We supply refurbished country houses and need a traditional wooden front door, half glazed, delivered with its frame.
The houses have masonry walls and a stone step that runs through the doorway.

1. We need 120 doors a year, all of one size. They hang on the left seen from outside and open into the house.
2. The wall opening is 1,040 mm wide and 1,985 mm high above the step. The frame may be up to 100 mm deep.
3. With the door open at a right angle, an appliance 700 mm wide must pass, with the handle in place.
4. The look is six small lights in two columns over two solid panels, in green with the grain showing. At least 0.35 m² of glass must stay uncovered.
5. The door without its frame, but with glass and fittings, weighs no more than 50 kg, for two fitters.
6. Heat loss through the door is at most 2.5 W/m²K, averaged over its area.
7. It stands in rain and sun from −20 to 50 °C and must not bind in the damp season.
8. The step is flat and falls outward. Nothing may be drilled into it or stand up from it in the opening. Draughts and splashed rain must stay out.
9. The open door carries 600 N downward on its free edge. Shut, it resists a 1,000 N push from outside beside the lock.
10. The handle lies 900 to 1,100 mm above the step and takes 270 N downward on the grip and 300 N of outward pull.
11. The lock takes a European profile cylinder (17 mm head, 10 mm web, 33 mm high), so that owners can key their doors alike.
12. Broken glass can be changed on site, but the glass can't be taken out from outside.

## Design

**One leaf in a slim frame**

A pair of narrow leaves would suit an old house, but one 450 mm half can't pass a 700 mm appliance, so both would have to be opened for it. I use a single leaf.

The frame is 1,020 mm wide and 1,975 mm high, which leaves 10 mm for packing at the sides and head. Its timbers are 60 x 80 mm, so the opening is 900 x 1,915 mm. The leaf is 930 mm wide and 1,918 mm high, laps the frame's stop by 15 mm and clears the step by 12 mm.

At a right angle the leaf's outer face stands 45 mm inside the opening and the handle another 63 mm. That leaves 900 − 45 − 63 = 792 mm.

**Wood that moves with the seasons**

Spruce changes by roughly 1% across the grain between a dry and a damp season. A leaf of upright boards would grow by about 9 mm over its 930 mm, more than the gaps can take. In a framed leaf the rails keep the width, and only the two 115 mm stiles move it, by about 2.3 mm.

The edge gap is 4 mm. A square lock edge would still bind: its outer corner swings on a longer radius and passes the jamb by only 1.9 mm. A 3 degree bevel takes that corner back by 2.9 mm, and the leaf then passes by about 3.9 mm. The price is a gap of 6.9 mm at the outer face, hidden behind the stop.

**Six lights from two sealed units**

Single glass of about 5.8 W/m²K would bring the whole leaf to about 2.9, so the glass must be double. Six separate units would each need 17 mm of lap and 3 mm of room. A bar between two of them would be 40 mm wide before it had any web, and there would be six sealed edges to keep dry.

Instead, one 4-14-4 toughened, low-e unit fills each column. Bars 28 mm wide are stuck on both its faces, over 24 mm cross pieces in the spacer. About 0.41 m² of glass stays uncovered.

**One thickness for glass and panels**

The sealed unit is 22 mm thick, so the panels are too. One moulding section then edges all four fields on both faces. The leaf's 56 mm follows: 22 mm of infill, two tapes squeezed to 2 mm, and two moulding feet of 15 mm.

A solid spruce panel 294 mm wide would move by about 3 mm and drag on its sealant each year. The panels are exterior plywood, which keeps its width.

The outer mouldings are glued to the framing and form the fixed rebate. Inside, the glass beads are only pinned, so a unit comes out into the house. The panels' inner mouldings are glued as well as pinned.

Outside, tape and a fillet of sealant run unbroken behind the bars. Water that gets past them leaves through two weeps, 20 x 3 mm, behind each bottom moulding.

**Joints that keep the leaf square**

Tenons are 18 mm thick, about a third of the leaf, and 70 mm long. Each rail has one 75 mm tenon an end. Two of 50 mm in the 170 mm bottom rail would span 130 mm along the stile, whose grain crosses theirs, and strain their glue by some 1.3 mm a year; over 75 mm it is about 0.8 mm. Haunches beside the tenons resist twist. The bottom rail's is 55 mm wide and moves by about 0.6 mm, for which its groove leaves 1 mm.

With 600 N on the free edge and about half the leaf's weight, the rails carry 815 N × 0.35 m ≈ 285 N·m at each stile. Shared by three joints, that is 95 N·m each, or about 0.5 MPa at the corners of a 75 x 70 mm tenon's two glued cheeks. The even sharing is an assumption to test.

**Hinges grouped toward the top**

The leaf weighs about 44 kg: framing 22, glass 11, panels 4, mouldings 3, fittings and spacers 4. A 68 mm leaf or 6 mm glass would each add about 5 kg, and both together would pass 50 kg.

The free-edge load and the weight turn the leaf about its pins with 600 N × 0.934 m + 430 N × 0.469 m ≈ 760 N·m. Over the 1.28 m from the bottom hinge to the middle of the upper pair, that is about 600 N. A single top hinge would take some 540 N of pull alone, so two share it, at 1,400 and 1,680 mm. The hinges are bought ball-bearing butts, rated for 80 kg, with loose pins so that the leaf can be hung on site.

**A lock above the rail**

The spindle lies 1,030 mm above the step. The lock's pocket then begins about 12 mm above the lock rail's tenon mortise. At 900 mm it would cut through that tenon.

The lock is a bought unit with 90 mm centres, 65 mm backset and a 20 mm deadbolt, which enters the strike by 15 mm. The 54 mm cylinder stays within the leaf's thickness.

The strike plate is 3 mm stainless steel. Two wood screws hold it to the jamb, and a 6 mm frame screw on each side of the deadbolt ties it to the wall. The 7.3 mm strip that holds the bolt sees at most 1,000 N × 36 mm / 8 over 26.6 mm³ ≈ 170 MPa, below the steel's yield of about 205.

The brass levers turn in plastic bushes in the stile, which keep a sideways hand load off the lock. Each has 0.6 mm of play on the diameter and at the shoulder, so that swelling timber doesn't clamp it. A cross pin and a dog-point screw lock the pair to the spindle against pulling.

**Sealing on bare stone**

A raised threshold is ruled out. A drop-down seal would need a housing about 30 mm high, and the bottom rail's tenons begin 25 mm up. I use a twin-fin rubber seal pressed into a groove under the leaf, with a drip groove in front of it.

A lip seal in the frame is 9 mm high in a 5 mm gap, so it still touches a leaf bowed by 3 mm. Foam pads at the jambs' feet join it to the sill seal. Its top corners are mitred and glued, so that the lips meet. Butted square, each would leave a leak of about 11 mm² at the end of the jamb's lip.

Bare holes would leave gaps of 2 mm round the outer lever's neck and 0.5 mm round the cylinder. A 12 mm thick foam seal fills the mouth round the cylinder, and a foam ring lies round the neck. The ring's 3 mm wall is squeezed into the 2 mm gap; with the lever 0.3 mm to one side, 0.7 mm of squeeze is left.

**Making 120 a year**

Stock timber, saws and a programmed router suit this volume; no piece needs a dedicated tool. Mortise corners are drilled out to 10 mm, so square tenons fit routed holes. The mouldings come from one rebated strip, mitred and then profiled with stock cutters. Panels are sawn from sheet. The strike plate is laser cut, bent and countersunk. Glass, seals, hinges, lock, cylinder, levers, bushes and screws are bought.

**Order of assembly**

1. Stain and varnish the pieces, leaving the glue faces bare.
2. Glue the muntins into the rails, then add the stiles and outer mouldings.
3. From inside, lay tape, blocks, panels and glass, then tape and the inner mouldings.
4. Gun the sealant and stick on the bars. Fit the sill seal, bushes, lock, cylinder, foam seals, levers and hinges.
5. Glue the frame and fit its seals, strike and hinge leaves.
6. On site, bed the frame's feet in sealant, screw the frame to the wall, lift in the leaf, drop the hinge pins and stick in the corner pads.

**Check against the brief**

1. Volume, hand and swing: met; 120 a year of one size need no dedicated tool, and the leaf hangs on the left seen from outside and opens inward.
2. Wall opening: met; 1,020 x 1,975 mm in 1,040 x 1,985 mm leaves 10 mm of packing room, and the frame is 80 mm deep of the 100 allowed.
3. Appliance: met, about 790 mm past the handle for the 700 needed.
4. Look and light: met, six lights over two panels in green stain, with 0.41 m² of uncovered glass against 0.35.
5. Mass: met, about 44 kg by sum against 50.
6. Heat: to be tested. With glass of 1.2 W/m²K, the glass, panels and timber average about 1.7; the units' edges bring the estimate to about 1.9.
7. Weather and binding: 3.9 mm of swing clearance against 2.3 mm of swelling in the stiles and 0.8 mm in the jambs meets the binding need. Weathering is to be tested.
8. Step: nothing is drilled into it or stands up in the opening, so that is met; the frame's feet and the corner pads only bed on it in sealant. Draughts and splashes: to be tested. The frame seal's lips meet at the top corners, and the holes for the cylinder and the handle are sealed, with 0.7 mm of squeeze left at the lever. The fins won't hold back standing water, so they rely on the step's fall. That fall also lifts the stone under the inward swing: the buyer must still say by how much, and if it nears 12 mm the gap and its seal must grow. Before release the whole must be tested, also for whether the lever still springs back.
9. Loads: to be tested. The strike's sum holds, but the hinges' 80 kg rating doesn't cover the extra 600 N, and the glued joints and the timber round the lock need a loaded door.
10. Handle: height met, 1,030 mm between 900 and 1,100. The 270 N load gives 20 N·m at the grip's crown, about 190 MPa in the plain 8 mm spindle, and at the tip about 28 N·m and 260 MPa; the spindle's cross-drilled end is higher, so both handle loads are to be tested.
11. Cylinder: met; lock and stile are cut for the 17 mm head, 10 mm web and 33 mm height.
12. Glass: met; it comes out only from inside, where the beads are just pinned, while the outer mouldings are glued.

Hinges and strike have no adjustment, so the frame must be set plumb.

design.py (build123d, millimetres) builds the pieces and their assembly, and ends with product, the parts list, where each made piece names the folder of its shop programs. Its other words: bodies: what moves as one, the first standing still; joins: how the copies of a body hold; joints: a tree, each at 0 in the pose drawn; after: joints that move first; stops: copies that meet at the end of a range; followers: pushed along until they touch; springs: their two ends; order: each copy with the way it comes from, and how far; show: about six seconds of the product at work; stands: false if it is held, hung or bolted down; mounted: what a wall, door or bench holds; comes_out: pulls right out; pushed: stays until it is moved on; bends: pressed aside as the other moves; in_place: wound, tied or threaded where it sits; carries: the load of its use; yearly: how many are made in a year; spec: the ratings, loads, sizes and flows of such a product; aside: pushed off its place meanwhile. Part 1 of 2:

FILE: design.py
"""Half-glazed panel door in its frame. x to the right, y into the house from the middle of the leaf, z up from the step.
Each timber is drawn with its grain along X."""
from itertools import accumulate
from math import ceil, cos, radians, sin, sqrt, tan

from build123d import *


# Frame
CLEAR_W, CLEAR_H = 900, 1915
JAMB_W, FRAME_D = 60, 80  # most of the frame lies in the plaster
OVERLAP, GAP, SEAL_GAP = 15, 4, 5  # of the leaf in the rebate
FRAME_EDGE_R = 4
KERF_AT, KERF_W, KERF_D = 7, 4, 6  # groove for the seal
SEAL_W, SEAL_H, SEAL_BACK = 10, 9, 1.5  # free; the shut leaf folds its lip by 4, so a bowed leaf still meets it
SEAL_LIP, SEAL_LEAN, SEAL_PRESS = 1.2, 8, 1  # the lip as it sits
PAD_W, PAD_H, PAD_LEAD, PAD_TIP = 45, 40, 15, 1  # a foam pad seals each bottom corner, from the jamb seal to the sill seal
ANCHOR_Z, ANCHOR_D, ANCHOR_L, ANCHOR_HOLE_D = (150, 700, 1250, 1800), 6, 120, 6.5  # frame screws

# Leaf
LEAF_T = 56
FLOOR_GAP = 12
STILE_W, MUNTIN_W = 115, 100
TOP_RAIL_W, LOCK_RAIL_W, BOTTOM_RAIL_W = 115, 120, 170
LOCK_RAIL_Z = 792
EASE = 2  # rounded edges, which meet as a groove at each joint
BEVEL = 3  # degrees on the lock edge, so that its outer corner swings clear of the jamb
DRIP_Y, SWEEP_Y = -20, -12  # kerfs under the leaf: a drip, and the sill seal's seat
FIN_T, FIN_PITCH, FIN_LEAN = 1, 6, 4  # the sill seal

# Joints
TENON_T, GLUE_GAP, END_GAP = 18, 0.1, 2
TENON_L, TENON_W, STUB_L = 70, 75, 50
BOTTOM_TONGUE = (25, 155)  # the wide bottom rail's tenon lies at the foot of its tongue, with a haunch above
GROOVE_D, HAUNCH_L, HAUNCH_ROOM = 15, 14.5, 1  # the room lets a haunch swell upward
COVER = 15  # a shoulder beside each tongue keeps water out of its mortise
PILOT_D, PILOT_L, LET_IN_PLAY = 3, 26, 0.5  # for the fittings and their screws
RELIEF_D, RELIEF_IN = 10, 3  # drilled corners let a square tenon into a routed mortise

# Panels, glass and mouldings
INFILL_T, INFILL_ROOM = 22, 3  # a panel or a sealed unit, and the drained room round it
GLASS_T, SPACER_W, CROSS_W = 4, 10, 24
TAPE_T, TAPE_GAP = 2.5, 2  # as bought and as squeezed
CAP_W, CAP_H, CAP_SLOPE = 3, 4, 35  # the fillet of sealant round glass and panels
STREAKS, STREAK_R, STREAK_D = (5, 8, 4, 6, 9, 5, 7, 4, 8, 6, 4) * 4, 3, 0.2  # the glass's rolled pattern
BLOCK_L, BLOCK_PITCH = 40, 150  # setting blocks
BAR_W, BAR_T, BAR_PITCH = 28, 10, 304
BAR_PLAY = 1  # the bars are stuck on the glass; outside, their ends bed in the wet sealant
LAP, OVOLO_R = 6, 5
STEPS = ((5, 8), (13, 2), (20, -4))  # a moulding's three steps: reach into the field, height over the leaf's face
WEEP_W, WEEP_D, WEEP_R, WEEP_PITCH = 20, 3, 4, 240  # behind the bottom mouldings
NAIL_D, NAIL_L, NAIL_SLANT, NAIL_END, NAIL_PITCH = 1.6, 30, 60, 60, 200

# Hinges: ball-bearing butts 102 x 89 x 3 with round corners and loose pins; the upper two share the leaf's pull
HINGE_Z = (260, 1400, 1680)
HINGE_L, HINGE_W, HINGE_T, HINGE_R = 102, 89, 3, 8
KNUCKLE_D, KNUCKLES, PIN_D, TIP_H = 14, 5, 8, 3
HINGE_HOLES = ((-39, 35), (-13, 22), (13, 22), (39, 35))  # along the pin and away from it
SCREW_D, SCREW_L, SCREW_HOLE_D = 4.5, 35, 5  # for hinges, lock and strike plate

# Mortise lock for a profile cylinder (DIN 18252) and an 8 mm spindle; heights from the spindle
LEVER_Z, BACKSET, CENTRES = 1030, 65, 90
CASE_BACK, CASE_Z, CASE_T, CASE_WALL = 26, (-125, 40), 15, 1.5
FOREND_L, FOREND_W, FOREND_T, FOREND_PITCH = 235, 20, 3, 210
FOREND_SINK = 1  # brings the forend down to the bevelled edge
POCKET_W, POCKET_D = 17, 93
LATCH_Z, LATCH_H, LATCH_T, LATCH_L, LATCH_OUT = 24, 24, 11, 26, 11
STEM_Z, STEM_D, SEAT_X, POST = 31, 5, 19, 4
LATCH_COIL = (7.5, 0.7)  # outside and wire; 48 free, 31 fitted
FOLLOWER_COIL = (11, 1.4)  # 74 free, 62 fitted
HUB_D, HUB_L, ARM_L, ARM_W, NOSE_R, LEVER_TURN = 16, 16, 22, 5, 4, 30  # follower
BOLT_Z, BOLT_H, BOLT_T, BOLT_TAIL_L, THROW = -55, 30, 9, 55, 20
NOTCH_W, NOTCH_PITCH, CAM_R, CAM_W, CAM_T = 7.5, 10.5, 15, 4, 8
CYLINDER_D, CYLINDER_WEB, CYLINDER_H, PLUG_D = 17, 10, 33, 13
CYLINDER_L = 54
CYLINDER_SCREW_Z, CYLINDER_SCREW_L = -109, 70  # M5
KEYWAY_W, KEYWAY_H, KEYWAY_L = 2, 8, 22
KEYHOLE_D, KEYHOLE_Z = 23, (-90, -108)  # leaves at least 2 all round the cylinder for its seal
MOUTH_L, HOLE_PLAY = 12, 0.5  # behind its mouth the hole closes in on the cylinder

# Strike plate
STRIKE_Z, STRIKE_L, STRIKE_W, STRIKE_T, STRIKE_R = -35, 220, 26, 3, 8
STRIKE_HOLES = (-130, 60)
STRIKE_ANCHORS, STRIKE_ANCHOR_D = (-96, -14), 8  # a frame screw on each side of the deadbolt ties the plate to the wall
WINDOW_Y, WINDOW_PLAY = (-7, 5.7), 3
LIP_H, LIP_L, LIP_R, LIP_ANGLE, LIP_CORNER_R = 36, 12, 3, 40, 5
KEEP_W, KEEP_D = 16, 22

# Levers: a bought pair with journals for 16 mm bushes and an 8 mm spindle
NECK_D, NECK_HOLE_D, SCROLL_R = 21, 25, 12
STAND_OFF, GRIP_W = 63, 24  # out from the leaf's face
GRIP_TIP_R, GRIP_EDGE_R = 1.8, 1
GRIP_TOP, GRIP_UNDER = ((-21, -9), (-36, -4), (-74, 10.5), (-102, 6)), ((-74, 6.5), (-38, -11), (-14, -20))
SPINDLE, SPINDLE_L, SQUARE_PLAY = 8, 90, 0.1
SOCKET_L, SPINDLE_PIN_D, SPINDLE_PIN_L, SPINDLE_PIN_Y = 38, 3, 14, -20  # the outer lever is pinned inside its bush
SET_SCREW_Y, SET_SCREW_D, SET_SCREW_L = 37, 5, 8  # in the inner lever
DOG_D, DOG_L, DIMPLE_D, DIMPLE_L = 3.5, 2.5, 3.6, 2  # its dog point (ISO 4028) stands in a dimple of the spindle and locks the pair together
BUSH_BORE, BUSH_D, BUSH_L, FLANGE_D, FLANGE_T, BUSH_LEAD = 16, 18, 17, 24, 1, 0.5  # a bush for each lever
BUSH_SEAT_D, BUSH_SINK = 17.9, 3  # the outer one lies at the bottom of the neck's hole
JOURNAL_PLAY, END_PLAY = 0.6, 0.6  # the levers stay free as the stile swells and shrinks

# Sizes that follow
FACE = LEAF_T / 2
REBATE, STOP_Y, FRONT_Y = OVERLAP + GAP, -FACE - SEAL_GAP, FACE - FRAME_D
JAMB_L, LEAF_TOP, EDGE_X = CLEAR_H + JAMB_W, CLEAR_H + OVERLAP, CLEAR_W / 2 + OVERLAP
SEAL_TOP = CLEAR_H + KERF_AT + SEAL_W / 2
RAIL_L = 2 * (EDGE_X - STILE_W)
FIELD_W = (RAIL_L - MUNTIN_W) / 2
FIELD_X = (MUNTIN_W + FIELD_W) / 2
TOP_RAIL_Z = LEAF_TOP - TOP_RAIL_W
LOWER_H, UPPER_H = LOCK_RAIL_Z - FLOOR_GAP - BOTTOM_RAIL_W, TOP_RAIL_Z - LOCK_RAIL_Z - LOCK_RAIL_W
LOWER_Z, UPPER_Z = LOCK_RAIL_Z - LOWER_H / 2, TOP_RAIL_Z - UPPER_H / 2
SLOT_W, STUB_W = TENON_T + 2 * GLUE_GAP, MUNTIN_W - 2 * COVER
INFILL_W, PANEL_H, PANE_H = (size - 2 * INFILL_ROOM for size in (FIELD_W, LOWER_H, UPPER_H))
CAVITY, BAR_Z = INFILL_T - 2 * GLASS_T, (-BAR_PITCH / 2, BAR_PITCH / 2)
REACH, PROUD, FOOT = STEPS[-1][0], STEPS[0][1], FACE - INFILL_T / 2 - TAPE_GAP
SIGHT_W = FIELD_W - 2 * REACH
BAR_L, BEVEL_DROP = SIGHT_W - 2 * BAR_PLAY, LEAF_T * tan(radians(BEVEL))
SILL_L = 2 * EDGE_X - BEVEL_DROP * (FACE - SWEEP_Y) / LEAF_T  # the sill seal ends flush with both edges of the leaf
PIN_X, PIN_Y = -EDGE_X - GAP, FACE + KNUCKLE_D / 2 + 1
FOREND_X, CASE_MID, CASE_H = EDGE_X - FOREND_SINK, sum(CASE_Z) / 2, CASE_Z[1] - CASE_Z[0]
LOCK_X, JOURNAL_Y = FOREND_X - BACKSET, FACE + FLANGE_T + END_PLAY - BUSH_L  # where the inner lever's journal ends
NOSE_X, NOSE_Z = ARM_L * sin(radians(LEVER_TURN / 2)), ARM_L * cos(radians(LEVER_TURN / 2))
STROKE, LEVER_L = 2 * NOSE_X, FACE + STAND_OFF + BUSH_SINK - JOURNAL_Y
WINDOWS = ((LATCH_Z, LATCH_H + 2 * WINDOW_PLAY), (BOLT_Z, BOLT_H + 2 * WINDOW_PLAY))
CYLINDER_DROP = CYLINDER_H - (CYLINDER_D + CYLINDER_WEB) / 2
FOREND_HOLES = (CASE_MID - FOREND_PITCH / 2, CASE_MID + FOREND_PITCH / 2)

# Rails: width, then from the lower edge the tongue and its tenons (the rest of it is haunch), then the mortised edges
TOP_RAIL = (TOP_RAIL_W, (0, TOP_RAIL_W), [(0, TENON_W)], ["lower"])
LOCK_RAIL = (LOCK_RAIL_W, (COVER, LOCK_RAIL_W - COVER), [(COVER, COVER + TENON_W)], ["lower", "upper"])
BOTTOM_RAIL = (BOTTOM_RAIL_W, BOTTOM_TONGUE, [(BOTTOM_TONGUE[0], BOTTOM_TONGUE[0] + TENON_W)], ["upper"])
RAILS = ((FLOOR_GAP, BOTTOM_RAIL), (LOCK_RAIL_Z, LOCK_RAIL), (TOP_RAIL_Z, TOP_RAIL))
STILE_GROOVES = (*((z + rail[1][0] - GLUE_GAP, z + rail[1][1] + HAUNCH_ROOM) for z, rail in RAILS[:2]), (TOP_RAIL_Z - GLUE_GAP, LEAF_TOP + RELIEF_D))
STILE_MORTISES = tuple((z + a - GLUE_GAP, z + b + GLUE_GAP) for z, rail in RAILS for a, b in rail[2])
RAIL_MORTISE = (-STUB_W / 2 - GLUE_GAP, STUB_W / 2 + GLUE_GAP)
JAMB_SLOT = (CLEAR_H + REBATE, JAMB_L + RELIEF_D)

UP, DOWN = (Align.CENTER, Align.CENTER, Align.MIN), (Align.CENTER, Align.CENTER, Align.MAX)
HANG = (Align.MIN, Align.CENTER, Align.MAX)


def mortise(start, end, depth):
    """The room of a mortise or groove along X, down from z = 0."""
    with BuildPart() as room:
        with BuildSketch():
            with Locations(((start + end) / 2, 0)):
                Rectangle(end - start, SLOT_W)
                with GridLocations(end - start - 2 * RELIEF_IN, SLOT_W - 2 * RELIEF_IN, 2, 2):
                    Circle(RELIEF_D / 2)
        extrude(amount=-depth)
    return room.part


def hinge_seat():
    """Recess and pilot holes for a hinge leaf, in a timber whose inner face looks to -Y."""
    with BuildPart() as room:
        with BuildSketch():
            with Locations((0, -PIN_Y)):
                RectangleRounded(HINGE_L + LET_IN_PLAY, HINGE_W + LET_IN_PLAY, HINGE_R)
        extrude(amount=-HINGE_T)
        with Locations([(x, away - PIN_Y) for x, away in HINGE_HOLES]):
            Cylinder(PILOT_D / 2, PILOT_L, align=DOWN)
    return room.part


def stile_outline(drop):
    """The stile's section in Y and Z; toward -Y its outer edge is bevelled back by drop."""
    return [(-FACE, 0), (-FACE, drop - STILE_W), (FACE, -STILE_W), (FACE, 0)]


def stile(hand, drop):
    """X is the height over the step; the mortised edge lies on z = 0, and the house on that hand of Y."""
    with BuildPart() as part:
        with BuildSketch(Plane.YZ.offset(FLOOR_GAP)) as section:
            Polygon(*stile_outline(drop), align=None)
            fillet(section.vertices(), EASE)
        extrude(amount=LEAF_TOP - FLOOR_GAP)
        for span in STILE_GROOVES:
            add(mortise(*span, GROOVE_D), mode=Mode.SUBTRACT)
        for span in STILE_MORTISES:
            add(mortise(*span, TENON_L + END_GAP), mode=Mode.SUBTRACT)
        with Locations([(FLOOR_GAP, hand * y) for y in (DRIP_Y, SWEEP_Y)]):
            Box(KERF_D, KERF_W, STILE_W, align=HANG, mode=Mode.SUBTRACT)
    return part.part


def make_hinge_stile():
    with BuildPart() as part:
        add(stile(-1, 0))
        with Locations([Location((z, 0, -STILE_W), (0, 180, 0)) for z in HINGE_Z]):
            add(hinge_seat(), mode=Mode.SUBTRACT)
    return part.part


def make_lock_stile():
    edge = Plane((LEVER_Z, 0, -STILE_W), x_dir=(1, 0, 0), z_dir=(0, 0, -1))
    outside = Plane((LEVER_Z, -FACE, RAIL_L / 2 - LOCK_X), x_dir=(0, 0, -1), z_dir=(0, -1, 0))
    with BuildPart() as part:
        add(stile(1, BEVEL_DROP))
        for length, width, depth in ((FOREND_L + LET_IN_PLAY, FOREND_W + LET_IN_PLAY, FOREND_T + FOREND_SINK), (CASE_H + POCKET_W, POCKET_W, POCKET_D)):
            with BuildSketch(edge):
                with Locations((CASE_MID, 0)):
                    SlotOverall(length, width)
            extrude(amount=-depth, mode=Mode.SUBTRACT)
        with Locations([edge * Pos(z, 0) for z in FOREND_HOLES]):
            Cylinder(PILOT_D / 2, PILOT_L, align=DOWN, mode=Mode.SUBTRACT)
        with Locations(outside):  # the hole for the lever's neck and its seal, and the seat of the bushes
            CounterBoreHole(BUSH_SEAT_D / 2, NECK_HOLE_D / 2, BUSH_SINK, LEAF_T)
        with BuildSketch(outside):  # the mouth for the cylinder and its seal
            with Locations([(0, z) for z in KEYHOLE_Z]):
                Circle(KEYHOLE_D / 2)
        extrude(amount=-MOUTH_L, mode=Mode.SUBTRACT)
        with BuildSketch(outside):
            add(cylinder_profile(HOLE_PLAY))
        extrude(amount=-LEAF_T, mode=Mode.SUBTRACT)
    return part.part


def tongued(length, width, reach, tongue):
    """A timber with a tongue that reaches beyond each shoulder; its lower edge lies on z = 0."""
    with BuildPart() as part:
        Box(length, LEAF_T, width, align=UP)
        fillet(part.edges().filter_by(Axis.Y, reverse=True), EASE)
        with Locations((0, 0, tongue[0])):
            Box(length + 2 * reach, TENON_T, tongue[1] - tongue[0], align=UP)
    return part.part


def haunches(width, tongue, tenons):
    """What is cut from a rail's tongue beside its tenons; beyond an edge it runs out."""
    ends = [-RELIEF_D, *(z for span in tenons for z in span), width + RELIEF_D]
    return [(a, b) for a, b in zip(ends[::2], ends[1::2]) if b > tongue[0] and a < tongue[1]]


def rail(width, tongue, tenons, mortised):
    notch = TENON_L - HAUNCH_L + RELIEF_D
    edges = {"lower": Plane(Rot(180, 0, 0)), "upper": Plane.XY.offset(width)}
    with BuildPart() as part:
        add(tongued(RAIL_L, width, TENON_L, tongue))
        with BuildSketch(Plane.XZ):
            for a, b in haunches(width, tongue, tenons):
                with Locations([(s * (RAIL_L / 2 + HAUNCH_L + notch / 2), (a + b) / 2) for s in (-1, 1)]):
                    Rectangle(notch, b - a)
                    with GridLocations(notch - 2 * RELIEF_IN, b - a - 2 * RELIEF_IN, 2, 2):
                        Circle(RELIEF_D / 2)
        extrude(amount=TENON_T / 2, both=True, mode=Mode.SUBTRACT)
        with Locations([edges[name] for name in mortised]):
            add(mortise(*RAIL_MORTISE, STUB_L + END_GAP), mode=Mode.SUBTRACT)
    return part.part


def make_top_rail():
    return rail(*TOP_RAIL)


def make_lock_rail():
    return rail(*LOCK_RAIL)


def make_bottom_rail():
    with BuildPart() as part:
        add(rail(*BOTTOM_RAIL))
        with Locations((0, DRIP_Y), (0, SWEEP_Y)):
            Box(RAIL_L, KERF_W, KERF_D, align=UP, mode=Mode.SUBTRACT)
    return part.part


def make_upper_muntin():
    return tongued(UPPER_H, MUNTIN_W, STUB_L, (COVER, MUNTIN_W - COVER))


def make_lower_muntin():
    return tongued(LOWER_H, MUNTIN_W, STUB_L, (COVER, MUNTIN_W - COVER))


def make_panel():
    """Spruce-faced exterior plywood, which keeps its width, so that the seal round it lasts."""
    with BuildPart() as part:
        Box(PANEL_H, INFILL_W, INFILL_T)
    return part.part


def moulding(field):
    """Bolection moulding: Y runs from the framing's edge into the field, Z out of the leaf's face."""
    with BuildPart() as part:
        with BuildSketch(Plane.YZ) as section:
            with Locations((-LAP, 0)):
                Rectangle(LAP, PROUD, align=Align.MIN)
            with Locations((0, -FOOT)):
                for reach, top in STEPS:
                    Rectangle(reach, top + FOOT, align=Align.MIN)
            fillet([v for v in section.vertices() if (round(v.X), round(v.Y)) in ((-LAP, PROUD), *STEPS)], OVOLO_R)
        extrude(amount=field / 2 + LAP, both=True)
        for s in (-1, 1):
            split(bisect_by=Plane((s * field / 2, 0, 0), z_dir=(-s, -1, 0)))
    return part.part


def make_long_glass_moulding():
    return moulding(UPPER_H)


def make_long_panel_moulding():
    return moulding(LOWER_H)


def make_short_moulding():
    return moulding(FIELD_W)


def make_drained_moulding():
    """At the foot of each field, outside: two weeps lead under it and down behind its lap"""
    with BuildPart() as part:
        add(moulding(FIELD_W))
        with BuildSketch(Plane.XY.offset(WEEP_D)):
            with GridLocations(WEEP_PITCH, 0, 2, 1):
                with Locations((0, WEEP_D)):
                    RectangleRounded(WEEP_W, WEEP_D + LAP + WEEP_R, WEEP_R, align=(Align.CENTER, Align.MAX))
        extrude(amount=-FOOT - WEEP_D, mode=Mode.SUBTRACT)
    return part.part


def make_glazing_bar():
    with BuildPart() as part:
        Box(BAR_L, BAR_W, BAR_T, align=UP)
        fillet(part.edges().filter_by(Axis.X).group_by(Axis.Z)[-1], OVOLO_R)
    return part.part


# A bought sealed unit fills each glazed field behind its bars: a patterned pane, then a spacer and a plain pane
def make_pane():
    with BuildPart() as part:
        with BuildSketch(Plane.XZ):
            Rectangle(INFILL_W, GLASS_T)
            with Locations([(x - SIGHT_W / 2, GLASS_T / 2 + STREAK_R - STREAK_D) for x in accumulate(STREAKS) if x < SIGHT_W]):
                Circle(STREAK_R, mode=Mode.SUBTRACT)
        extrude(amount=PANE_H / 2, both=True)
    return part.part


def make_spacer():  # with a cross piece behind each bar
    with BuildPart() as part:
        with BuildSketch():
            Rectangle(INFILL_W, PANE_H)
            Rectangle(INFILL_W - 2 * SPACER_W, PANE_H - 2 * SPACER_W, mode=Mode.SUBTRACT)
            with GridLocations(0, BAR_PITCH, 1, 2):
                Rectangle(INFILL_W, CROSS_W)
        extrude(amount=CAVITY / 2, both=True)
    return part.part


def make_inner_pane():
    with BuildPart() as part:
        Box(INFILL_W, PANE_H, GLASS_T)
    return part.part


def tape(field):  # four butted lengths under a field's mouldings
    with BuildPart() as part:
        with BuildSketch():
            Rectangle(INFILL_W, field - 2 * INFILL_ROOM)
            Rectangle(SIGHT_W, field - 2 * REACH, mode=Mode.SUBTRACT)
        extrude(amount=TAPE_T / 2, both=True)
    return part.part


def make_glass_tape():
    return tape(UPPER_H)


def make_panel_tape():
    return tape(LOWER_H)


def make_bar_tape():
    with BuildPart() as part:
        Box(SIGHT_W - 2 * CAP_W, BAR_W, TAPE_GAP, align=DOWN)
    return part.part


def cap_seal(field):
    """One unbroken fillet from the outer mouldings to the glass or panel, over the tape's edge."""
    with BuildPart() as part:
        Box(SIGHT_W, field - 2 * REACH, CAP_H, align=UP)
        with BuildSketch():
            Rectangle(SIGHT_W - 2 * CAP_W, field - 2 * REACH - 2 * CAP_W)
        extrude(amount=CAP_H, taper=-CAP_SLOPE, mode=Mode.SUBTRACT)
    return part.part


def make_glass_cap_seal():
    return cap_seal(UPPER_H)


def make_panel_cap_seal():
    return cap_seal(LOWER_H)


def make_setting_block():
    with BuildPart() as part:
        Box(BLOCK_L, INFILL_T, INFILL_ROOM, align=UP)
    return part.part


def frame_timber(start, end):
    """The rebated section; the face toward the opening lies on z = 0, the house toward +Y."""
    with BuildPart() as part:
        with BuildSketch(Plane.YZ.offset(start)) as section:
            with Locations((FRONT_Y, 0)):
                Rectangle(FRAME_D, JAMB_W, align=(Align.MIN, Align.MAX))
            fillet(section.vertices().group_by(Axis.Y)[-1].sort_by(Axis.X)[0], FRAME_EDGE_R)
            with Locations((STOP_Y, 0)):
                Rectangle(FACE - STOP_Y, REBATE, align=(Align.MIN, Align.MAX), mode=Mode.SUBTRACT)
            with Locations((STOP_Y - KERF_D / 2, -KERF_AT)):
                Rectangle(KERF_D, KERF_W, mode=Mode.SUBTRACT)
        extrude(amount=end - start)
    return part.part

def jamb():
    with BuildPart() as part:
        add(frame_timber(0, JAMB_L))
        add(mortise(*JAMB_SLOT, JAMB_W), mode=Mode.SUBTRACT)
        with Locations([(z, 0, -REBATE) for z in ANCHOR_Z]):
            CounterSinkHole(ANCHOR_HOLE_D / 2, ANCHOR_D, counter_sink_angle=90)
    return part.part


def make_hinge_jamb():
    with BuildPart() as part:
        add(mirror(jamb(), Plane.XZ, mode=Mode.PRIVATE))
        with Locations([(z, 0, -REBATE) for z in HINGE_Z]):
            add(hinge_seat(), mode=Mode.SUBTRACT)
    return part.part

def make_lock_jamb():
    floor = Plane.XY.shift_origin((LEVER_Z, 0, 0)).offset(-REBATE)
    with BuildPart() as part:
        add(jamb())
        with BuildSketch(floor):
            with Locations((STRIKE_Z, 0)):
                RectangleRounded(STRIKE_L + LET_IN_PLAY, STRIKE_W + LET_IN_PLAY, STRIKE_R)
            with Locations((LATCH_Z, FACE / 2)):
                Rectangle(LIP_H + LET_IN_PLAY, FACE)
        extrude(amount=-STRIKE_T, mode=Mode.SUBTRACT)
        with BuildSketch(floor):
            for z, height in WINDOWS:
                with Locations((z, 0)):
                    SlotOverall(height + KEEP_W / 2, KEEP_W)
        extrude(amount=-KEEP_D, mode=Mode.SUBTRACT)
        with Locations([floor * Pos(z, 0) for z in STRIKE_HOLES]):
            Cylinder(PILOT_D / 2, PILOT_L, align=DOWN, mode=Mode.SUBTRACT)
        with Locations([floor * Pos(z, 0) for z in STRIKE_ANCHORS]):
            Hole(ANCHOR_HOLE_D / 2)
    return part.part


def make_head():
    with BuildPart() as part:
        add(frame_timber(-CLEAR_W / 2, CLEAR_W / 2))
        with Locations((0, (STOP_Y + FACE) / 2, -REBATE)):  # runs on into the jambs' rebates
            Box(CLEAR_W + 2 * REBATE, FACE - STOP_Y, JAMB_W - REBATE, align=DOWN)
        with Locations((0, 0, -REBATE)):
            Box(CLEAR_W + 2 * JAMB_W, TENON_T, JAMB_W - REBATE, align=DOWN)
    return part.part


def seal_back(length, foot_length):
    """What the bought seals share: a back on y = 0, and a barbed foot that catches in the kerf."""
    with BuildPart() as part:
        Box(length, SEAL_BACK, SEAL_W, align=(Align.CENTER, Align.MIN, Align.CENTER))
        with BuildSketch(Plane.YZ):
            Rectangle(KERF_D - 1, KERF_W, align=(Align.MAX, Align.CENTER))
            with Locations((-2, 0), (-4, 0)):
                Trapezoid(KERF_W + 1, 2, 60, rotation=90)
        extrude(amount=foot_length / 2, both=True)
    return part.part


def seal(length, foot_length, mitred):
    """The lip is drawn as it lies on the shut leaf. It leans away from the opening, toward -Z, so that the hinge stile's corner folds it down."""
    with BuildPart() as part:
        add(seal_back(length, foot_length))
        with BuildSketch(Plane.YZ):
            with Locations((SEAL_BACK, SEAL_W / 2)):
                rise = SEAL_GAP + SEAL_PRESS - SEAL_BACK
                Polygon((0, 0), (0, -2 * SEAL_LIP), (rise - SEAL_LIP, -SEAL_LEAN), (rise, -SEAL_LEAN), align=None)
        extrude(amount=length / 2, both=True)
        for s in mitred:  # the ends at the frame's top corners, where the lips meet
            split(bisect_by=Plane((s * (length - SEAL_W) / 2, 0, 0), z_dir=(-s, 0, -1)))
    return part.part


def make_hinge_jamb_seal():
    return seal(SEAL_TOP, SEAL_TOP, [-1])


def make_lock_jamb_seal():
    return seal(SEAL_TOP, SEAL_TOP, [1])


def make_head_seal():
    return seal(CLEAR_W + 2 * KERF_AT + SEAL_W, CLEAR_W, [-1, 1])


def make_sill_seal():
    """It travels with the leaf. Its two fins, toward +Y, are 2 longer when free and lie bent outward on the step."""
    with BuildPart() as part:
        add(seal_back(SILL_L, SILL_L))
        with BuildSketch(Plane.YZ):
            with GridLocations(0, FIN_PITCH, 1, 2):
                Polygon((0, 0), (FLOOR_GAP, -FIN_LEAN - FIN_T), (FLOOR_GAP, -FIN_LEAN), (0, FIN_T), align=None)
        extrude(amount=SILL_L / 2, both=True)
    return part.part


def corner_pad(drop):
    """Drawn as the shut leaf squeezes it; X runs from the rebate's wall, Y from the stop. It is tucked under the jamb seal's lip,
    fills the edge gap across the ends of the drip and the sill seal, and thins toward the house to lead the leaf in."""
    root, lip = REBATE - KERF_AT + SEAL_W / 2, SEAL_GAP + SEAL_PRESS
    under_lip = [(root - SEAL_W, 0), (root - SEAL_W, SEAL_BACK), (root - 2 * SEAL_LIP, SEAL_BACK), (root - SEAL_LEAN, lip - SEAL_LIP), (root - SEAL_LEAN, lip)]
    on_edge = [(GAP + SEAL_PRESS + drop * (FACE - STOP_Y - y) / LEAF_T, y) for y in (lip, PAD_W - PAD_LEAD)]
    with BuildPart() as part:
        with BuildSketch():
            Polygon((0, 0), *under_lip, *on_edge, (PAD_TIP, PAD_W), (0, PAD_W), align=None)
        extrude(amount=PAD_H / 2, both=True)
    return part.part


def make_hinge_corner_pad():
    return corner_pad(0)


def make_lock_corner_pad():
    return corner_pad(BEVEL_DROP)


def make_strike_plate():
    """X is the height from the spindle; the face lies on z = 0."""
    with BuildPart() as part:
        with BuildSketch():
            with Locations((STRIKE_Z, 0)):
                RectangleRounded(STRIKE_L, STRIKE_W, STRIKE_R)
            for z, height in WINDOWS:
                with Locations((z, sum(WINDOW_Y) / 2)):
                    Rectangle(height, WINDOW_Y[1] - WINDOW_Y[0], mode=Mode.SUBTRACT)
        extrude(amount=-STRIKE_T)
        with BuildSketch(Plane.YZ.offset(LATCH_Z)):  # the lip that pushes the latch in
            with BuildLine():
                flat = Line((STRIKE_W / 2, -STRIKE_T / 2), (FACE, -STRIKE_T / 2))
                bend = JernArc(flat @ 1, flat % 1, LIP_R + STRIKE_T / 2, -LIP_ANGLE)
                Line(bend @ 1, bend @ 1 + (bend % 1) * LIP_L)
            trace(line_width=STRIKE_T)
        extrude(amount=LIP_H / 2, both=True)
        fillet(part.faces().sort_by(Axis.Y)[-1].edges().filter_by(Axis.X, reverse=True), LIP_CORNER_R)
        with Locations([(z, 0) for z in STRIKE_HOLES]):
            CounterSinkHole(SCREW_HOLE_D / 2, SCREW_D, counter_sink_angle=90)
        with Locations([(z, 0) for z in STRIKE_ANCHORS]):
            CounterSinkHole(STRIKE_ANCHOR_D / 2, ANCHOR_D, counter_sink_angle=90)
    return part.part


def lever():
    """The journal's end lies on z = 0, the grip points to -X."""
    with BuildPart() as part:
        with BuildSketch(Plane.XY.offset(LEVER_L)):
            with BuildLine():
                edge = CenterArc((0, 0), SCROLL_R, 0, 180)
                for point in GRIP_TOP:
                    edge = TangentArc(edge @ 1, point, tangent=edge % 1)
                edge = JernArc(edge @ 1, edge % 1, GRIP_TIP_R, 180)
                for point in GRIP_UNDER:
                    edge = TangentArc(edge @ 1, point, tangent=edge % 1)
                Spline(edge @ 1, (SCROLL_R, 0), tangents=(edge % 1, (0, 1)), tangent_scalars=(1.1, 1.1))
            make_face()
        extrude(amount=-GRIP_W)
        fillet(part.edges().filter_by(Axis.Z, reverse=True), GRIP_EDGE_R)
        with Locations((0, 0, BUSH_L)):
            Cylinder(NECK_D / 2, LEVER_L - GRIP_W - BUSH_L, align=UP)
        Cylinder((BUSH_BORE - JOURNAL_PLAY) / 2, BUSH_L, align=UP)
        Box(SPINDLE + SQUARE_PLAY, SPINDLE + SQUARE_PLAY, SOCKET_L, align=UP, mode=Mode.SUBTRACT)
    return part.part


def make_outer_lever():
    with BuildPart() as part:
        add(lever())
        with Locations(Location((0, 0, BUSH_SINK - JOURNAL_Y - SPINDLE_PIN_Y), (90, 0, 0))):
            Cylinder(SPINDLE_PIN_D / 2, BUSH_BORE, mode=Mode.SUBTRACT)
    return part.part


def make_inner_lever():
    with BuildPart() as part:
        add(mirror(lever(), Plane.YZ, mode=Mode.PRIVATE))
        with Locations(Location((0, 0, SET_SCREW_Y - JOURNAL_Y), (90, 0, 0))):
            Cylinder(SET_SCREW_D / 2, NECK_D, align=UP, mode=Mode.SUBTRACT)
    return part.part


def make_spindle():
    with BuildPart() as part:
        Box(SPINDLE, SPINDLE, SPINDLE_L)
        with Locations(Location((0, 0, -SPINDLE_PIN_Y), (90, 0, 0))):
            Cylinder(SPINDLE_PIN_D / 2, SPINDLE, mode=Mode.SUBTRACT)
        with Locations(Location((0, -SPINDLE / 2, -SET_SCREW_Y), (90, 0, 0))):
            Cylinder(DIMPLE_D / 2, DIMPLE_L, align=DOWN, mode=Mode.SUBTRACT)
    return part.part


def make_spindle_pin():
    with BuildPart() as part:
        Cylinder(SPINDLE_PIN_D / 2, SPINDLE_PIN_L)
    return part.part


def make_lever_bush():
    """The flange's underside lies on z = 0."""
    with BuildPart() as part:
        Cylinder(BUSH_D / 2, BUSH_L - FLANGE_T, align=DOWN)
        chamfer(part.edges().sort_by(Axis.Z)[0], BUSH_LEAD)
        Cylinder(FLANGE_D / 2, FLANGE_T, align=UP)
        Hole(BUSH_BORE / 2)
    return part.part


def make_lever_seal():
    """A foam ring on the outer bush's flange, drawn as the lever's neck squeezes it against the wood."""
    with BuildPart() as part:
        Cylinder(NECK_HOLE_D / 2, BUSH_SINK - FLANGE_T, align=UP)
        Cylinder(NECK_D / 2, BUSH_SINK - FLANGE_T, align=UP, mode=Mode.SUBTRACT)
    return part.part


# The bought lock and cylinder: X toward the forend, Y up from the spindle, Z toward the outside
# Their tumbler, their pins and the link by which the key draws the latch are left out
def cylinder_profile(play):
    with BuildSketch() as profile:
        Circle(CYLINDER_D / 2 + play)
        with Locations((0, -CYLINDER_DROP / 2)):
            SlotCenterToCenter(CYLINDER_DROP, CYLINDER_WEB + 2 * play, rotation=90)
    return profile.sketch.moved(Pos(0, -CENTRES))


def make_lock_case():
    front, inside = BACKSET - FOREND_T, CASE_T - 2 * CASE_WALL
    forend = Plane.YZ.offset(BACKSET)
    with BuildPart() as part:
        with BuildSketch():
            with Locations(((front - CASE_BACK) / 2, CASE_MID)):
                Rectangle(front + CASE_BACK, CASE_H)
        extrude(amount=CASE_T / 2, both=True)
        with BuildSketch():
            with Locations(((front - CASE_BACK) / 2, CASE_MID)):
                Rectangle(front + CASE_BACK - 2 * CASE_WALL, CASE_H - 2 * CASE_WALL)
            with Locations((SEAT_X - POST / 2, STEM_Z), (-NOSE_X - NOSE_R - 1.5 * POST, STEM_Z)):  # the latch's spring seat and stop
                Rectangle(POST, 4 * POST, mode=Mode.SUBTRACT)
            with Locations([Rot(Z=s * LEVER_TURN / 2) * Pos(-s * (ARM_W + POST) / 2, HUB_D - POST / 2) for s in (-1, 1)], (THROW, BOLT_Z)):
                Circle(POST / 2, mode=Mode.SUBTRACT)  # the follower's stops and the deadbolt's guide
        extrude(amount=inside / 2, both=True, mode=Mode.SUBTRACT)
        with BuildSketch(forend):
            with Locations((CASE_MID, 0)):
                SlotOverall(FOREND_L, FOREND_W)
        extrude(amount=-FOREND_T)
        with Locations(forend):
            for z, height, width in ((LATCH_Z, LATCH_H, LATCH_T), (BOLT_Z, BOLT_H, BOLT_T)):
                with Locations((z, 0)):
                    Box(height + 0.2, width + 0.2, FOREND_T + CASE_WALL, align=DOWN, mode=Mode.SUBTRACT)
            with Locations((STEM_Z, 0)):
                Cylinder(STEM_D / 2 + 0.1, BACKSET, align=DOWN, mode=Mode.SUBTRACT)
            with Locations([(z, 0) for z in FOREND_HOLES]):
                CounterSinkHole(SCREW_HOLE_D / 2, SCREW_D, FOREND_T, 90)
            with Locations((CYLINDER_SCREW_Z, 0)):
                CounterSinkHole(2.75, 5.6, FOREND_T + CASE_WALL, 90)
        with BuildSketch():
            Circle(HUB_D / 2 + 0.05)
            add(cylinder_profile(0.1))
        extrude(amount=CASE_T, both=True, mode=Mode.SUBTRACT)
    return part.part


def make_follower():
    with BuildPart() as part:
        with BuildSketch():
            Circle(HUB_D / 2 + 2)
            Rectangle(ARM_W, 2 * ARM_L, rotation=-LEVER_TURN / 2)
            with Locations((NOSE_X, NOSE_Z), (-NOSE_X, -NOSE_Z)):
                Circle(NOSE_R)
        extrude(amount=CASE_T / 2 - CASE_WALL - 0.1, both=True)
        Cylinder(HUB_D / 2, HUB_L)
        Box(SPINDLE + SQUARE_PLAY, SPINDLE + SQUARE_PLAY, HUB_L, mode=Mode.SUBTRACT)
    return part.part


def make_latch():
    tip, tail = BACKSET + LATCH_OUT, NOSE_X - NOSE_R
    with BuildPart() as part:
        with Locations((tip, LATCH_Z)):
            Box(LATCH_L, LATCH_H, LATCH_T, align=(Align.MAX, Align.CENTER, Align.CENTER))
        chamfer(part.edges().filter_by(Axis.Y).group_by(Axis.X)[-1].sort_by(Axis.Z)[-1], LATCH_T - 1)
        with BuildSketch(Plane.YZ.offset(tail)):
            with Locations((STEM_Z, 0)):
                Circle(STEM_D / 2)
        extrude(amount=tip - LATCH_L - tail)
        with Locations((tail, STEM_Z + STEM_D / 2)):
            Box(POST, 3 * STEM_D, LATCH_T, align=(Align.MAX, Align.MAX, Align.CENTER))
    return part.part


def coil(outer, wire, length):
    with BuildPart() as part:
        Cylinder(outer / 2, length, align=UP)
        Cylinder(outer / 2 - wire, length, align=UP, mode=Mode.SUBTRACT)
    return part.part


def make_latch_spring():
    return coil(*LATCH_COIL, BACKSET + LATCH_OUT - LATCH_L - SEAT_X)


def make_follower_spring():
    return coil(*FOLLOWER_COIL, BACKSET - FOREND_T - CASE_WALL + NOSE_X - NOSE_R)


def make_deadbolt():
    """Two turns of the cam, one in each notch, give the throw."""
    reach = (THROW + NOTCH_W - NOTCH_PITCH) / 2
    low, top = sqrt(CAM_R**2 - reach**2) - CENTRES, BOLT_Z + BOLT_H / 2
    with BuildPart() as part:
        with BuildSketch():
            with Locations((-reach - NOTCH_PITCH - 3, low)):
                Rectangle(BOLT_TAIL_L, top - low, align=Align.MIN)
            with Locations((-reach, low), (-reach - NOTCH_PITCH, low)):
                Rectangle(NOTCH_W, 4, align=Align.MIN, mode=Mode.SUBTRACT)
            with Locations((THROW / 2, BOLT_Z)):
                SlotOverall(THROW + POST, POST + 0.1, mode=Mode.SUBTRACT)
        extrude(amount=BOLT_T / 2, both=True)
        with Locations((BACKSET, BOLT_Z)):
            Box(2 * THROW, BOLT_H, BOLT_T, align=(Align.MAX, Align.CENTER, Align.CENTER))
    return part.part


def make_cylinder():
    with BuildPart() as part:
        extrude(cylinder_profile(0).face(), CYLINDER_L / 2, both=True)
        with Locations((0, -CENTRES)):
            Cylinder(PLUG_D / 2 + 0.05, CYLINDER_L, mode=Mode.SUBTRACT)
            Cylinder(CAM_R + 0.5, CAM_T + 0.2, mode=Mode.SUBTRACT)
        with Locations(Location((0, CYLINDER_SCREW_Z), (0, 90, 0))):
            Cylinder(2.5, CYLINDER_WEB + 1, mode=Mode.SUBTRACT)
    return part.part


def make_plug():
    with BuildPart() as part:
        with BuildSketch():
            Circle(CYLINDER_D / 2)
            SlotCenterPoint((0, -CAM_R / 2), (0, CAM_W / 2 - CAM_R), CAM_W)
        extrude(amount=CAM_T / 2, both=True)
        Cylinder(PLUG_D / 2, CYLINDER_L)
        with Locations([(0, -1, s * (CYLINDER_L - KEYWAY_L) / 2) for s in (-1, 1)]):
            Box(KEYWAY_W, KEYWAY_H, KEYWAY_L, mode=Mode.SUBTRACT)
    return part.part


def make_cylinder_seal():
    """Drawn as squeezed: it fills the mouth round the cylinder."""
    with BuildPart() as part:
        with BuildSketch():
            with Locations([(0, z) for z in KEYHOLE_Z]):
                Circle(KEYHOLE_D / 2)
        extrude(amount=MOUTH_L)
        with BuildSketch():
            add(cylinder_profile(0))
        extrude(amount=MOUTH_L, mode=Mode.SUBTRACT)
    return part.part


def make_key():  # in the inner end of the cylinder
    with BuildPart() as part:
        with BuildSketch(Plane.YZ):
            with Locations((-1, KEYWAY_L - CYLINDER_L / 2)):
                Rectangle(KEYWAY_H, KEYWAY_L + 10, align=(Align.CENTER, Align.MAX))
            with Locations((-1, -CYLINDER_L / 2 - 18)):
                Circle(12)
            with Locations((-1, -CYLINDER_L / 2 - 24)):
                Circle(2.5, mode=Mode.SUBTRACT)
        extrude(amount=KEYWAY_W / 2, both=True)
    return part.part


def hinge_leaf(face_x, side, knuckles):  # the ball races are drawn as part of the knuckles
    """Shut: the pin runs along Z, and the leaf lies toward -Y with its back on that side of its face. The frame's leaf is swaged to the pin's centre."""
    face = Plane((face_x, 0, 0), x_dir=(0, -1, 0), z_dir=(-side, 0, 0))
    pitch = HINGE_L / KNUCKLES
    with BuildPart() as part:
        with BuildSketch(face):
            RectangleRounded(HINGE_W, HINGE_L, HINGE_R)
            split(bisect_by=Plane.YZ.offset(KNUCKLE_D / 2 + 0.2))
            with GridLocations(0, 2 * pitch, 1, knuckles):
                Rectangle(KNUCKLE_D, pitch - 0.1, align=(Align.MIN, Align.CENTER))
        extrude(amount=-HINGE_T)
        with Locations([(0, 0, (2 * k + 1 - knuckles) * pitch) for k in range(knuckles)]):
            Cylinder(KNUCKLE_D / 2, pitch - 0.1)
        Cylinder(PIN_D / 2 + 0.05, HINGE_L, mode=Mode.SUBTRACT)
        with Locations([face * Pos(away, z) for z, away in HINGE_HOLES]):
            CounterSinkHole(SCREW_HOLE_D / 2, SCREW_D, counter_sink_angle=90)
    return part.part


def make_frame_hinge_leaf():
    return hinge_leaf(0, -1, 3)


def make_door_hinge_leaf():
    return hinge_leaf(GAP, 1, 2)


def make_hinge_pin():
    with BuildPart() as part:
        Cylinder(PIN_D / 2, HINGE_L)
        with Locations((0, 0, HINGE_L / 2 - 0.05)):
            Cylinder(KNUCKLE_D / 2, TIP_H, align=UP)
    return part.part


def countersunk(d, length, head, point):
    """A screw or nail with its head's top on z = 0."""
    with BuildPart() as part:
        with BuildSketch(Plane.XZ):
            Polygon((0, 0), (0, -length), (max(d / 2 - point, 0.15), -length), (d / 2, point - length), (d / 2, (d - head) / 2), (head / 2, 0), align=None)
        revolve()
    return part.part


def wood_screw(d, length):
    return countersunk(d, length, 2 * d, 1.2 * d)


def make_set_screw():
    with BuildPart() as part:
        Cylinder(SET_SCREW_D / 2, SET_SCREW_L - DOG_L, align=DOWN)
        Cylinder(DOG_D / 2, SET_SCREW_L, align=DOWN)
        with BuildSketch():
            RegularPolygon(1.25, 6, major_radius=False)
        extrude(amount=-3, mode=Mode.SUBTRACT)
    return part.part


def place(at, x, z):
    return Plane(at, x_dir=x, z_dir=z).location


RIGHT, LEFT, IN, OUT, RISE, SINK = (1, 0, 0), (-1, 0, 0), (0, 1, 0), (0, -1, 0), (0, 0, 1), (0, 0, -1)
FIELDS = (-FIELD_X, FIELD_X)


def nail_row(length):
    span = length - 2 * NAIL_END
    gaps = ceil(span / NAIL_PITCH)
    return [span * (k / gaps - 0.5) for k in range(gaps + 1)]


def surround(z, across, way, turns):
    """Places of mouldings in both fields at z, on the face that looks that way; outside, turn 0 is a field's foot."""
    return [place((x, way[1] * FACE, z), RIGHT, way) * Rot(Z=turn) * Pos(0, -across / 2) for x in FIELDS for turn in turns]


def on_faces(z, height):
    """Places at that height over the infill of both fields at z: outside, then inside."""
    return [place((x, way[1] * (INFILL_T / 2 + height), z), RIGHT, way) for way in (OUT, IN) for x in FIELDS]


STOREYS = ((UPPER_Z, UPPER_H), (LOWER_Z, LOWER_H))
LONG_GLASS, LONG_PANEL = ([at for way in (OUT, IN) for at in surround(z, FIELD_W, way, (-90, 90))] for z, _ in STOREYS)
SHORT = [at for way, turns in ((OUT, [180]), (IN, [180, 0])) for storey in STOREYS for at in surround(*storey, way, turns)]
DRAINED = [at for storey in STOREYS for at in surround(*storey, OUT, [0])]
BARS = [at * Pos(Y=z) for at in on_faces(UPPER_Z, TAPE_GAP) for z in BAR_Z]
UNITS = [place((x, 0, UPPER_Z), RIGHT, OUT) for x in FIELDS]
LOCK = place((LOCK_X, 0, LEVER_Z), RIGHT, OUT)
STRIKE = place((EDGE_X + GAP, 0, LEVER_Z), RISE, LEFT)

ON_OVOLO = Pos(0, STEPS[1][0] - OVOLO_R, STEPS[1][1] - OVOLO_R) * Rot(X=-NAIL_SLANT) * Pos(Z=OVOLO_R - 0.3)
# The inner mouldings are nailed; those of the glass come off for glazing
NAILS = [at * Pos(X=x) * ON_OVOLO for places, length in ((LONG_GLASS, UPPER_H), (LONG_PANEL, LOWER_H), (SHORT, FIELD_W)) for at in places[4:] for x in nail_row(length)]
HAND = (LOCK_X + GRIP_TOP[2][0], GRIP_W / 2 - FACE - STAND_OFF, LEVER_Z + GRIP_TOP[2][1])  # the crown of the outer grip
LATCH_SPRING = ((LOCK_X + SEAT_X, 0, LEVER_Z + STEM_Z), (FOREND_X + LATCH_OUT - LATCH_L, 0, LEVER_Z + STEM_Z))
FOLLOWER_SPRING = ((LOCK_X - NOSE_X + NOSE_R, 0, LEVER_Z - NOSE_Z), (FOREND_X - FOREND_T - CASE_WALL, 0, LEVER_Z - NOSE_Z))

if __name__ == "__main__":
    long_glass, long_panel, short, drained = make_long_glass_moulding(), make_long_panel_moulding(), make_short_moulding(), make_drained_moulding()
    panel, bar, pane, spacer, inner_pane = make_panel(), make_glazing_bar(), make_pane(), make_spacer(), make_inner_pane()

    glass_tape, panel_tape, bar_tape = make_glass_tape(), make_panel_tape(), make_bar_tape()
    glass_cap, panel_cap, block = make_glass_cap_seal(), make_panel_cap_seal(), make_setting_block()
    frame_leaf, door_leaf, hinge_pin, bush = make_frame_hinge_leaf(), make_door_hinge_leaf(), make_hinge_pin(), make_lever_bush()
    screw, frame_screw, nail = wood_screw(SCREW_D, SCREW_L), wood_screw(ANCHOR_D, ANCHOR_L), countersunk(NAIL_D, NAIL_L, 1.5 * NAIL_D, 1.6 * NAIL_D)
    assembly = Compound(children=[
        place((-CLEAR_W / 2, 0, 0), RISE, RIGHT) * make_hinge_jamb(),  # Hinge jamb-1
        place((CLEAR_W / 2, 0, 0), RISE, LEFT) * make_lock_jamb(),  # Lock jamb-1
        place((0, 0, CLEAR_H), LEFT, SINK) * make_head(),  # Head-1
        place((-CLEAR_W / 2 - KERF_AT, STOP_Y, SEAL_TOP / 2), SINK, RIGHT) * make_hinge_jamb_seal(),  # Hinge jamb seal-1
        place((CLEAR_W / 2 + KERF_AT, STOP_Y, SEAL_TOP / 2), RISE, LEFT) * make_lock_jamb_seal(),  # Lock jamb seal-1
        place((0, STOP_Y, CLEAR_H + KERF_AT), LEFT, SINK) * make_head_seal(),  # Head seal-1
        place((-EDGE_X - GAP, STOP_Y, PAD_H / 2), RIGHT, RISE) * make_hinge_corner_pad(),  # Hinge corner pad-1
        place((EDGE_X + GAP, STOP_Y, PAD_H / 2), LEFT, SINK) * make_lock_corner_pad(),  # Lock corner pad-1
        STRIKE * make_strike_plate(),  # Strike plate-1
        *[STRIKE * Pos(X=z) * screw for z in STRIKE_HOLES],  # Strike screw
        *[place((s * (EDGE_X + GAP), 0, z), RISE, (-s, 0, 0)) * frame_screw for s, row in ((-1, ANCHOR_Z), (1, ANCHOR_Z), (1, [LEVER_Z + z for z in STRIKE_ANCHORS])) for z in row],  # Frame screw
        place((-RAIL_L / 2, 0, 0), RISE, RIGHT) * make_hinge_stile(),  # Hinge stile-1
        place((RAIL_L / 2, 0, 0), RISE, LEFT) * make_lock_stile(),  # Lock stile-1
        Pos(Z=TOP_RAIL_Z) * make_top_rail(),  # Top rail-1
        Pos(Z=LOCK_RAIL_Z) * make_lock_rail(),  # Lock rail-1
        Pos(Z=FLOOR_GAP) * make_bottom_rail(),  # Bottom rail-1
        place((SILL_L / 2 - EDGE_X, SWEEP_Y, FLOOR_GAP), RIGHT, IN) * make_sill_seal(),  # Sill seal-1
        place((MUNTIN_W / 2, 0, UPPER_Z), RISE, LEFT) * make_upper_muntin(),  # Upper muntin-1
        place((MUNTIN_W / 2, 0, LOWER_Z), RISE, LEFT) * make_lower_muntin(),  # Lower muntin-1
        *[place((x, 0, LOWER_Z), RISE, OUT) * panel for x in FIELDS],  # Panel
        *[at * long_glass for at in LONG_GLASS],  # Long glass moulding
        *[at * long_panel for at in LONG_PANEL],  # Long panel moulding
        *[at * short for at in SHORT],  # Short moulding
        *[at * drained for at in DRAINED],  # Drained moulding
        *[at * Pos(Z=(CAVITY + GLASS_T) / 2) * pane for at in UNITS],  # Pane
        *[at * spacer for at in UNITS],  # Spacer
        *[at * Pos(Z=-(CAVITY + GLASS_T) / 2) * inner_pane for at in UNITS],  # Inner pane
        *[at * bar for at in BARS],  # Glazing bar
        *[at * bar_tape for at in BARS],  # Bar tape
        *[at * glass_tape for at in on_faces(UPPER_Z, TAPE_GAP / 2)],  # Glass tape
        *[at * panel_tape for at in on_faces(LOWER_Z, TAPE_GAP / 2)],  # Panel tape
        *[at * glass_cap for at in on_faces(UPPER_Z, 0)[:2]],  # Glass cap seal
        *[at * panel_cap for at in on_faces(LOWER_Z, 0)[:2]],  # Panel cap seal
        *[Pos(x + s * BLOCK_PITCH / 2, 0, z - height / 2) * block for z, height in STOREYS for x in FIELDS for s in (-1, 1)],  # Setting block
        *[at * nail for at in NAILS],  # Nail
        *[Pos(PIN_X, PIN_Y, z) * frame_leaf for z in HINGE_Z],  # Frame hinge leaf
        *[Pos(PIN_X, PIN_Y, z) * door_leaf for z in HINGE_Z],  # Door hinge leaf
        *[Pos(PIN_X, PIN_Y, z) * hinge_pin for z in HINGE_Z],  # Hinge pin
        *[place((x, PIN_Y - away, z + dz), RISE, way) * screw for x, way in ((PIN_X, RIGHT), (-EDGE_X, LEFT)) for z in HINGE_Z for dz, away in HINGE_HOLES],  # Hinge screw
        LOCK * make_lock_case(),  # Lock case-1
        LOCK * make_follower(),  # Follower-1
        LOCK * make_latch(),  # Latch-1
        LOCK * make_deadbolt(),  # Deadbolt-1
        place(LATCH_SPRING[0], RISE, RIGHT) * make_latch_spring(),  # Latch spring-1
        place(FOLLOWER_SPRING[0], RISE, RIGHT) * make_follower_spring(),  # Follower spring-1
        *[place((FOREND_X, 0, LEVER_Z + z), RISE, RIGHT) * screw for z in FOREND_HOLES],  # Lock screw
        LOCK * make_cylinder(),  # Cylinder-1
        LOCK * Pos(Y=-CENTRES) * make_plug(),  # Plug-1
        LOCK * Pos(Y=-CENTRES) * make_key(),  # Key-1
        place((FOREND_X, 0, LEVER_Z + CYLINDER_SCREW_Z), RISE, RIGHT) * countersunk(5, CYLINDER_SCREW_L, 11.2, 0.5),  # Cylinder screw-1
        *[place((LOCK_X, y, LEVER_Z), RIGHT, way) * bush for y, way in ((BUSH_SINK - FACE, OUT), (FACE, IN))],  # Lever bush
        LOCK * Pos(Z=FACE - BUSH_SINK + FLANGE_T) * make_lever_seal(),  # Lever seal-1
        LOCK * Pos(Z=FACE - MOUTH_L) * make_cylinder_seal(),  # Cylinder seal-1
        LOCK * make_spindle(),  # Spindle-1
        Pos(LOCK_X, SPINDLE_PIN_Y, LEVER_Z) * make_spindle_pin(),  # Spindle pin-1
        LOCK * Pos(Z=JOURNAL_Y - BUSH_SINK) * make_outer_lever(),  # Outer lever-1
        LOCK * Rot(Y=180) * Pos(Z=JOURNAL_Y) * make_inner_lever(),  # Inner lever-1
        place((LOCK_X, SET_SCREW_Y, LEVER_Z - SPINDLE / 2 + DIMPLE_L - SET_SCREW_L), RIGHT, SINK) * make_set_screw(),  # Set screw, thread lock-1
    ])


def copies(name, first, last=None):
    """The first so many copies of a piece, or those from first to last."""
    return [f"{name}-{k}" for k in (range(first, last + 1) if last else range(1, first + 1))]


def put(names, way=IN, travel=60):
    return {"put": [names] if isinstance(names, str) else names, "from": way, "travel": travel}


def drive_nails():
    """One step for the nails that go in the same way."""
    ways = {}
    for name, at in zip(copies("Nail", len(NAILS)), NAILS):
        ways.setdefault(tuple(round(v, 4) + 0 for v in Plane(at).z_dir), []).append(name)
    return [put(names, way, NAIL_L + 5) for way, names in ways.items()]


def glued(names, seats):
    return [[name, seat, "glue"] for name, seat in zip(names, seats)]


GREEN = "#688c20 stained spruce"  # under varnish
FRAME_TIMBERS = ("Hinge jamb", "Lock jamb", "Head")
MOULDINGS = {"Long glass moulding": 8, "Long panel moulding": 8, "Short moulding": 12, "Drained moulding": 4}  # the first four of each lie outside
LEAF_TIMBERS = {"Hinge stile": 1, "Lock stile": 1, "Top rail": 1, "Lock rail": 1, "Bottom rail": 1, "Upper muntin": 1, "Lower muntin": 1, "Panel": 2, "Glazing bar": 8, **MOULDINGS}
LEAF_FITTINGS = {"Pane": 2, "Spacer": 2, "Inner pane": 2, "Glass tape": 4, "Panel tape": 4, "Bar tape": 8, "Glass cap seal": 2, "Panel cap seal": 2, "Setting block": 8, "Sill seal": 1,
                 "Nail": len(NAILS), "Door hinge leaf": 3, "Lock case": 1, "Latch spring": 1, "Follower spring": 1, "Lock screw": 2, "Cylinder": 1, "Cylinder screw": 1, "Lever bush": 2, "Lever seal": 1, "Cylinder seal": 1}
LOCK_PARTS = ["Lock case-1", "Follower-1", "Latch-1", "Deadbolt-1", "Latch spring-1", "Follower spring-1"]
OUTER_HANDLE = ["Outer lever-1", "Spindle-1", "Spindle pin-1"]
LOCK_UNIT = {"bought": "mortise lock for profile cylinder, centres 90, backset 65, two-turn deadbolt", "material": "zinc steel", "finish": "zinc steel"}
CYLINDER_UNIT = {"bought": "double profile cylinder 27/27 with key", "material": "brass", "finish": "#6a5a48 brass"}
LEVER_UNIT = {"bought": f"pair of scroll lever handles, brass, {BUSH_BORE - JOURNAL_PLAY:g} mm journals, with pinned 8 mm spindle", "material": "brass CC754S", "finish": "brass"}
HINGE_UNIT = {"bought": "ball-bearing butt hinge 102 x 89 x 3, loose pin, round corners, steel, EN 1935 grade 11, 80 kg", "material": "zinc steel", "finish": "zinc steel"}
GLASS_UNIT = {"bought": f"sealed double glazing unit {INFILL_W:g} x {PANE_H:g}, 4-14-4, toughened, patterned and low-e", "material": "glass"}
SEAL = {"bought": f"EPDM lip door seal {SEAL_W} x {SEAL_H} for a kerf of {KERF_W}, under 10 N/m in a gap of {SEAL_GAP}", "material": "rubber EPDM", "finish": "black rubber"}
TAPE = {"bought": f"butyl glazing tape, {TAPE_T} thick", "material": "rubber", "finish": "#3c4650 rubber"}  # a mastic that never cures
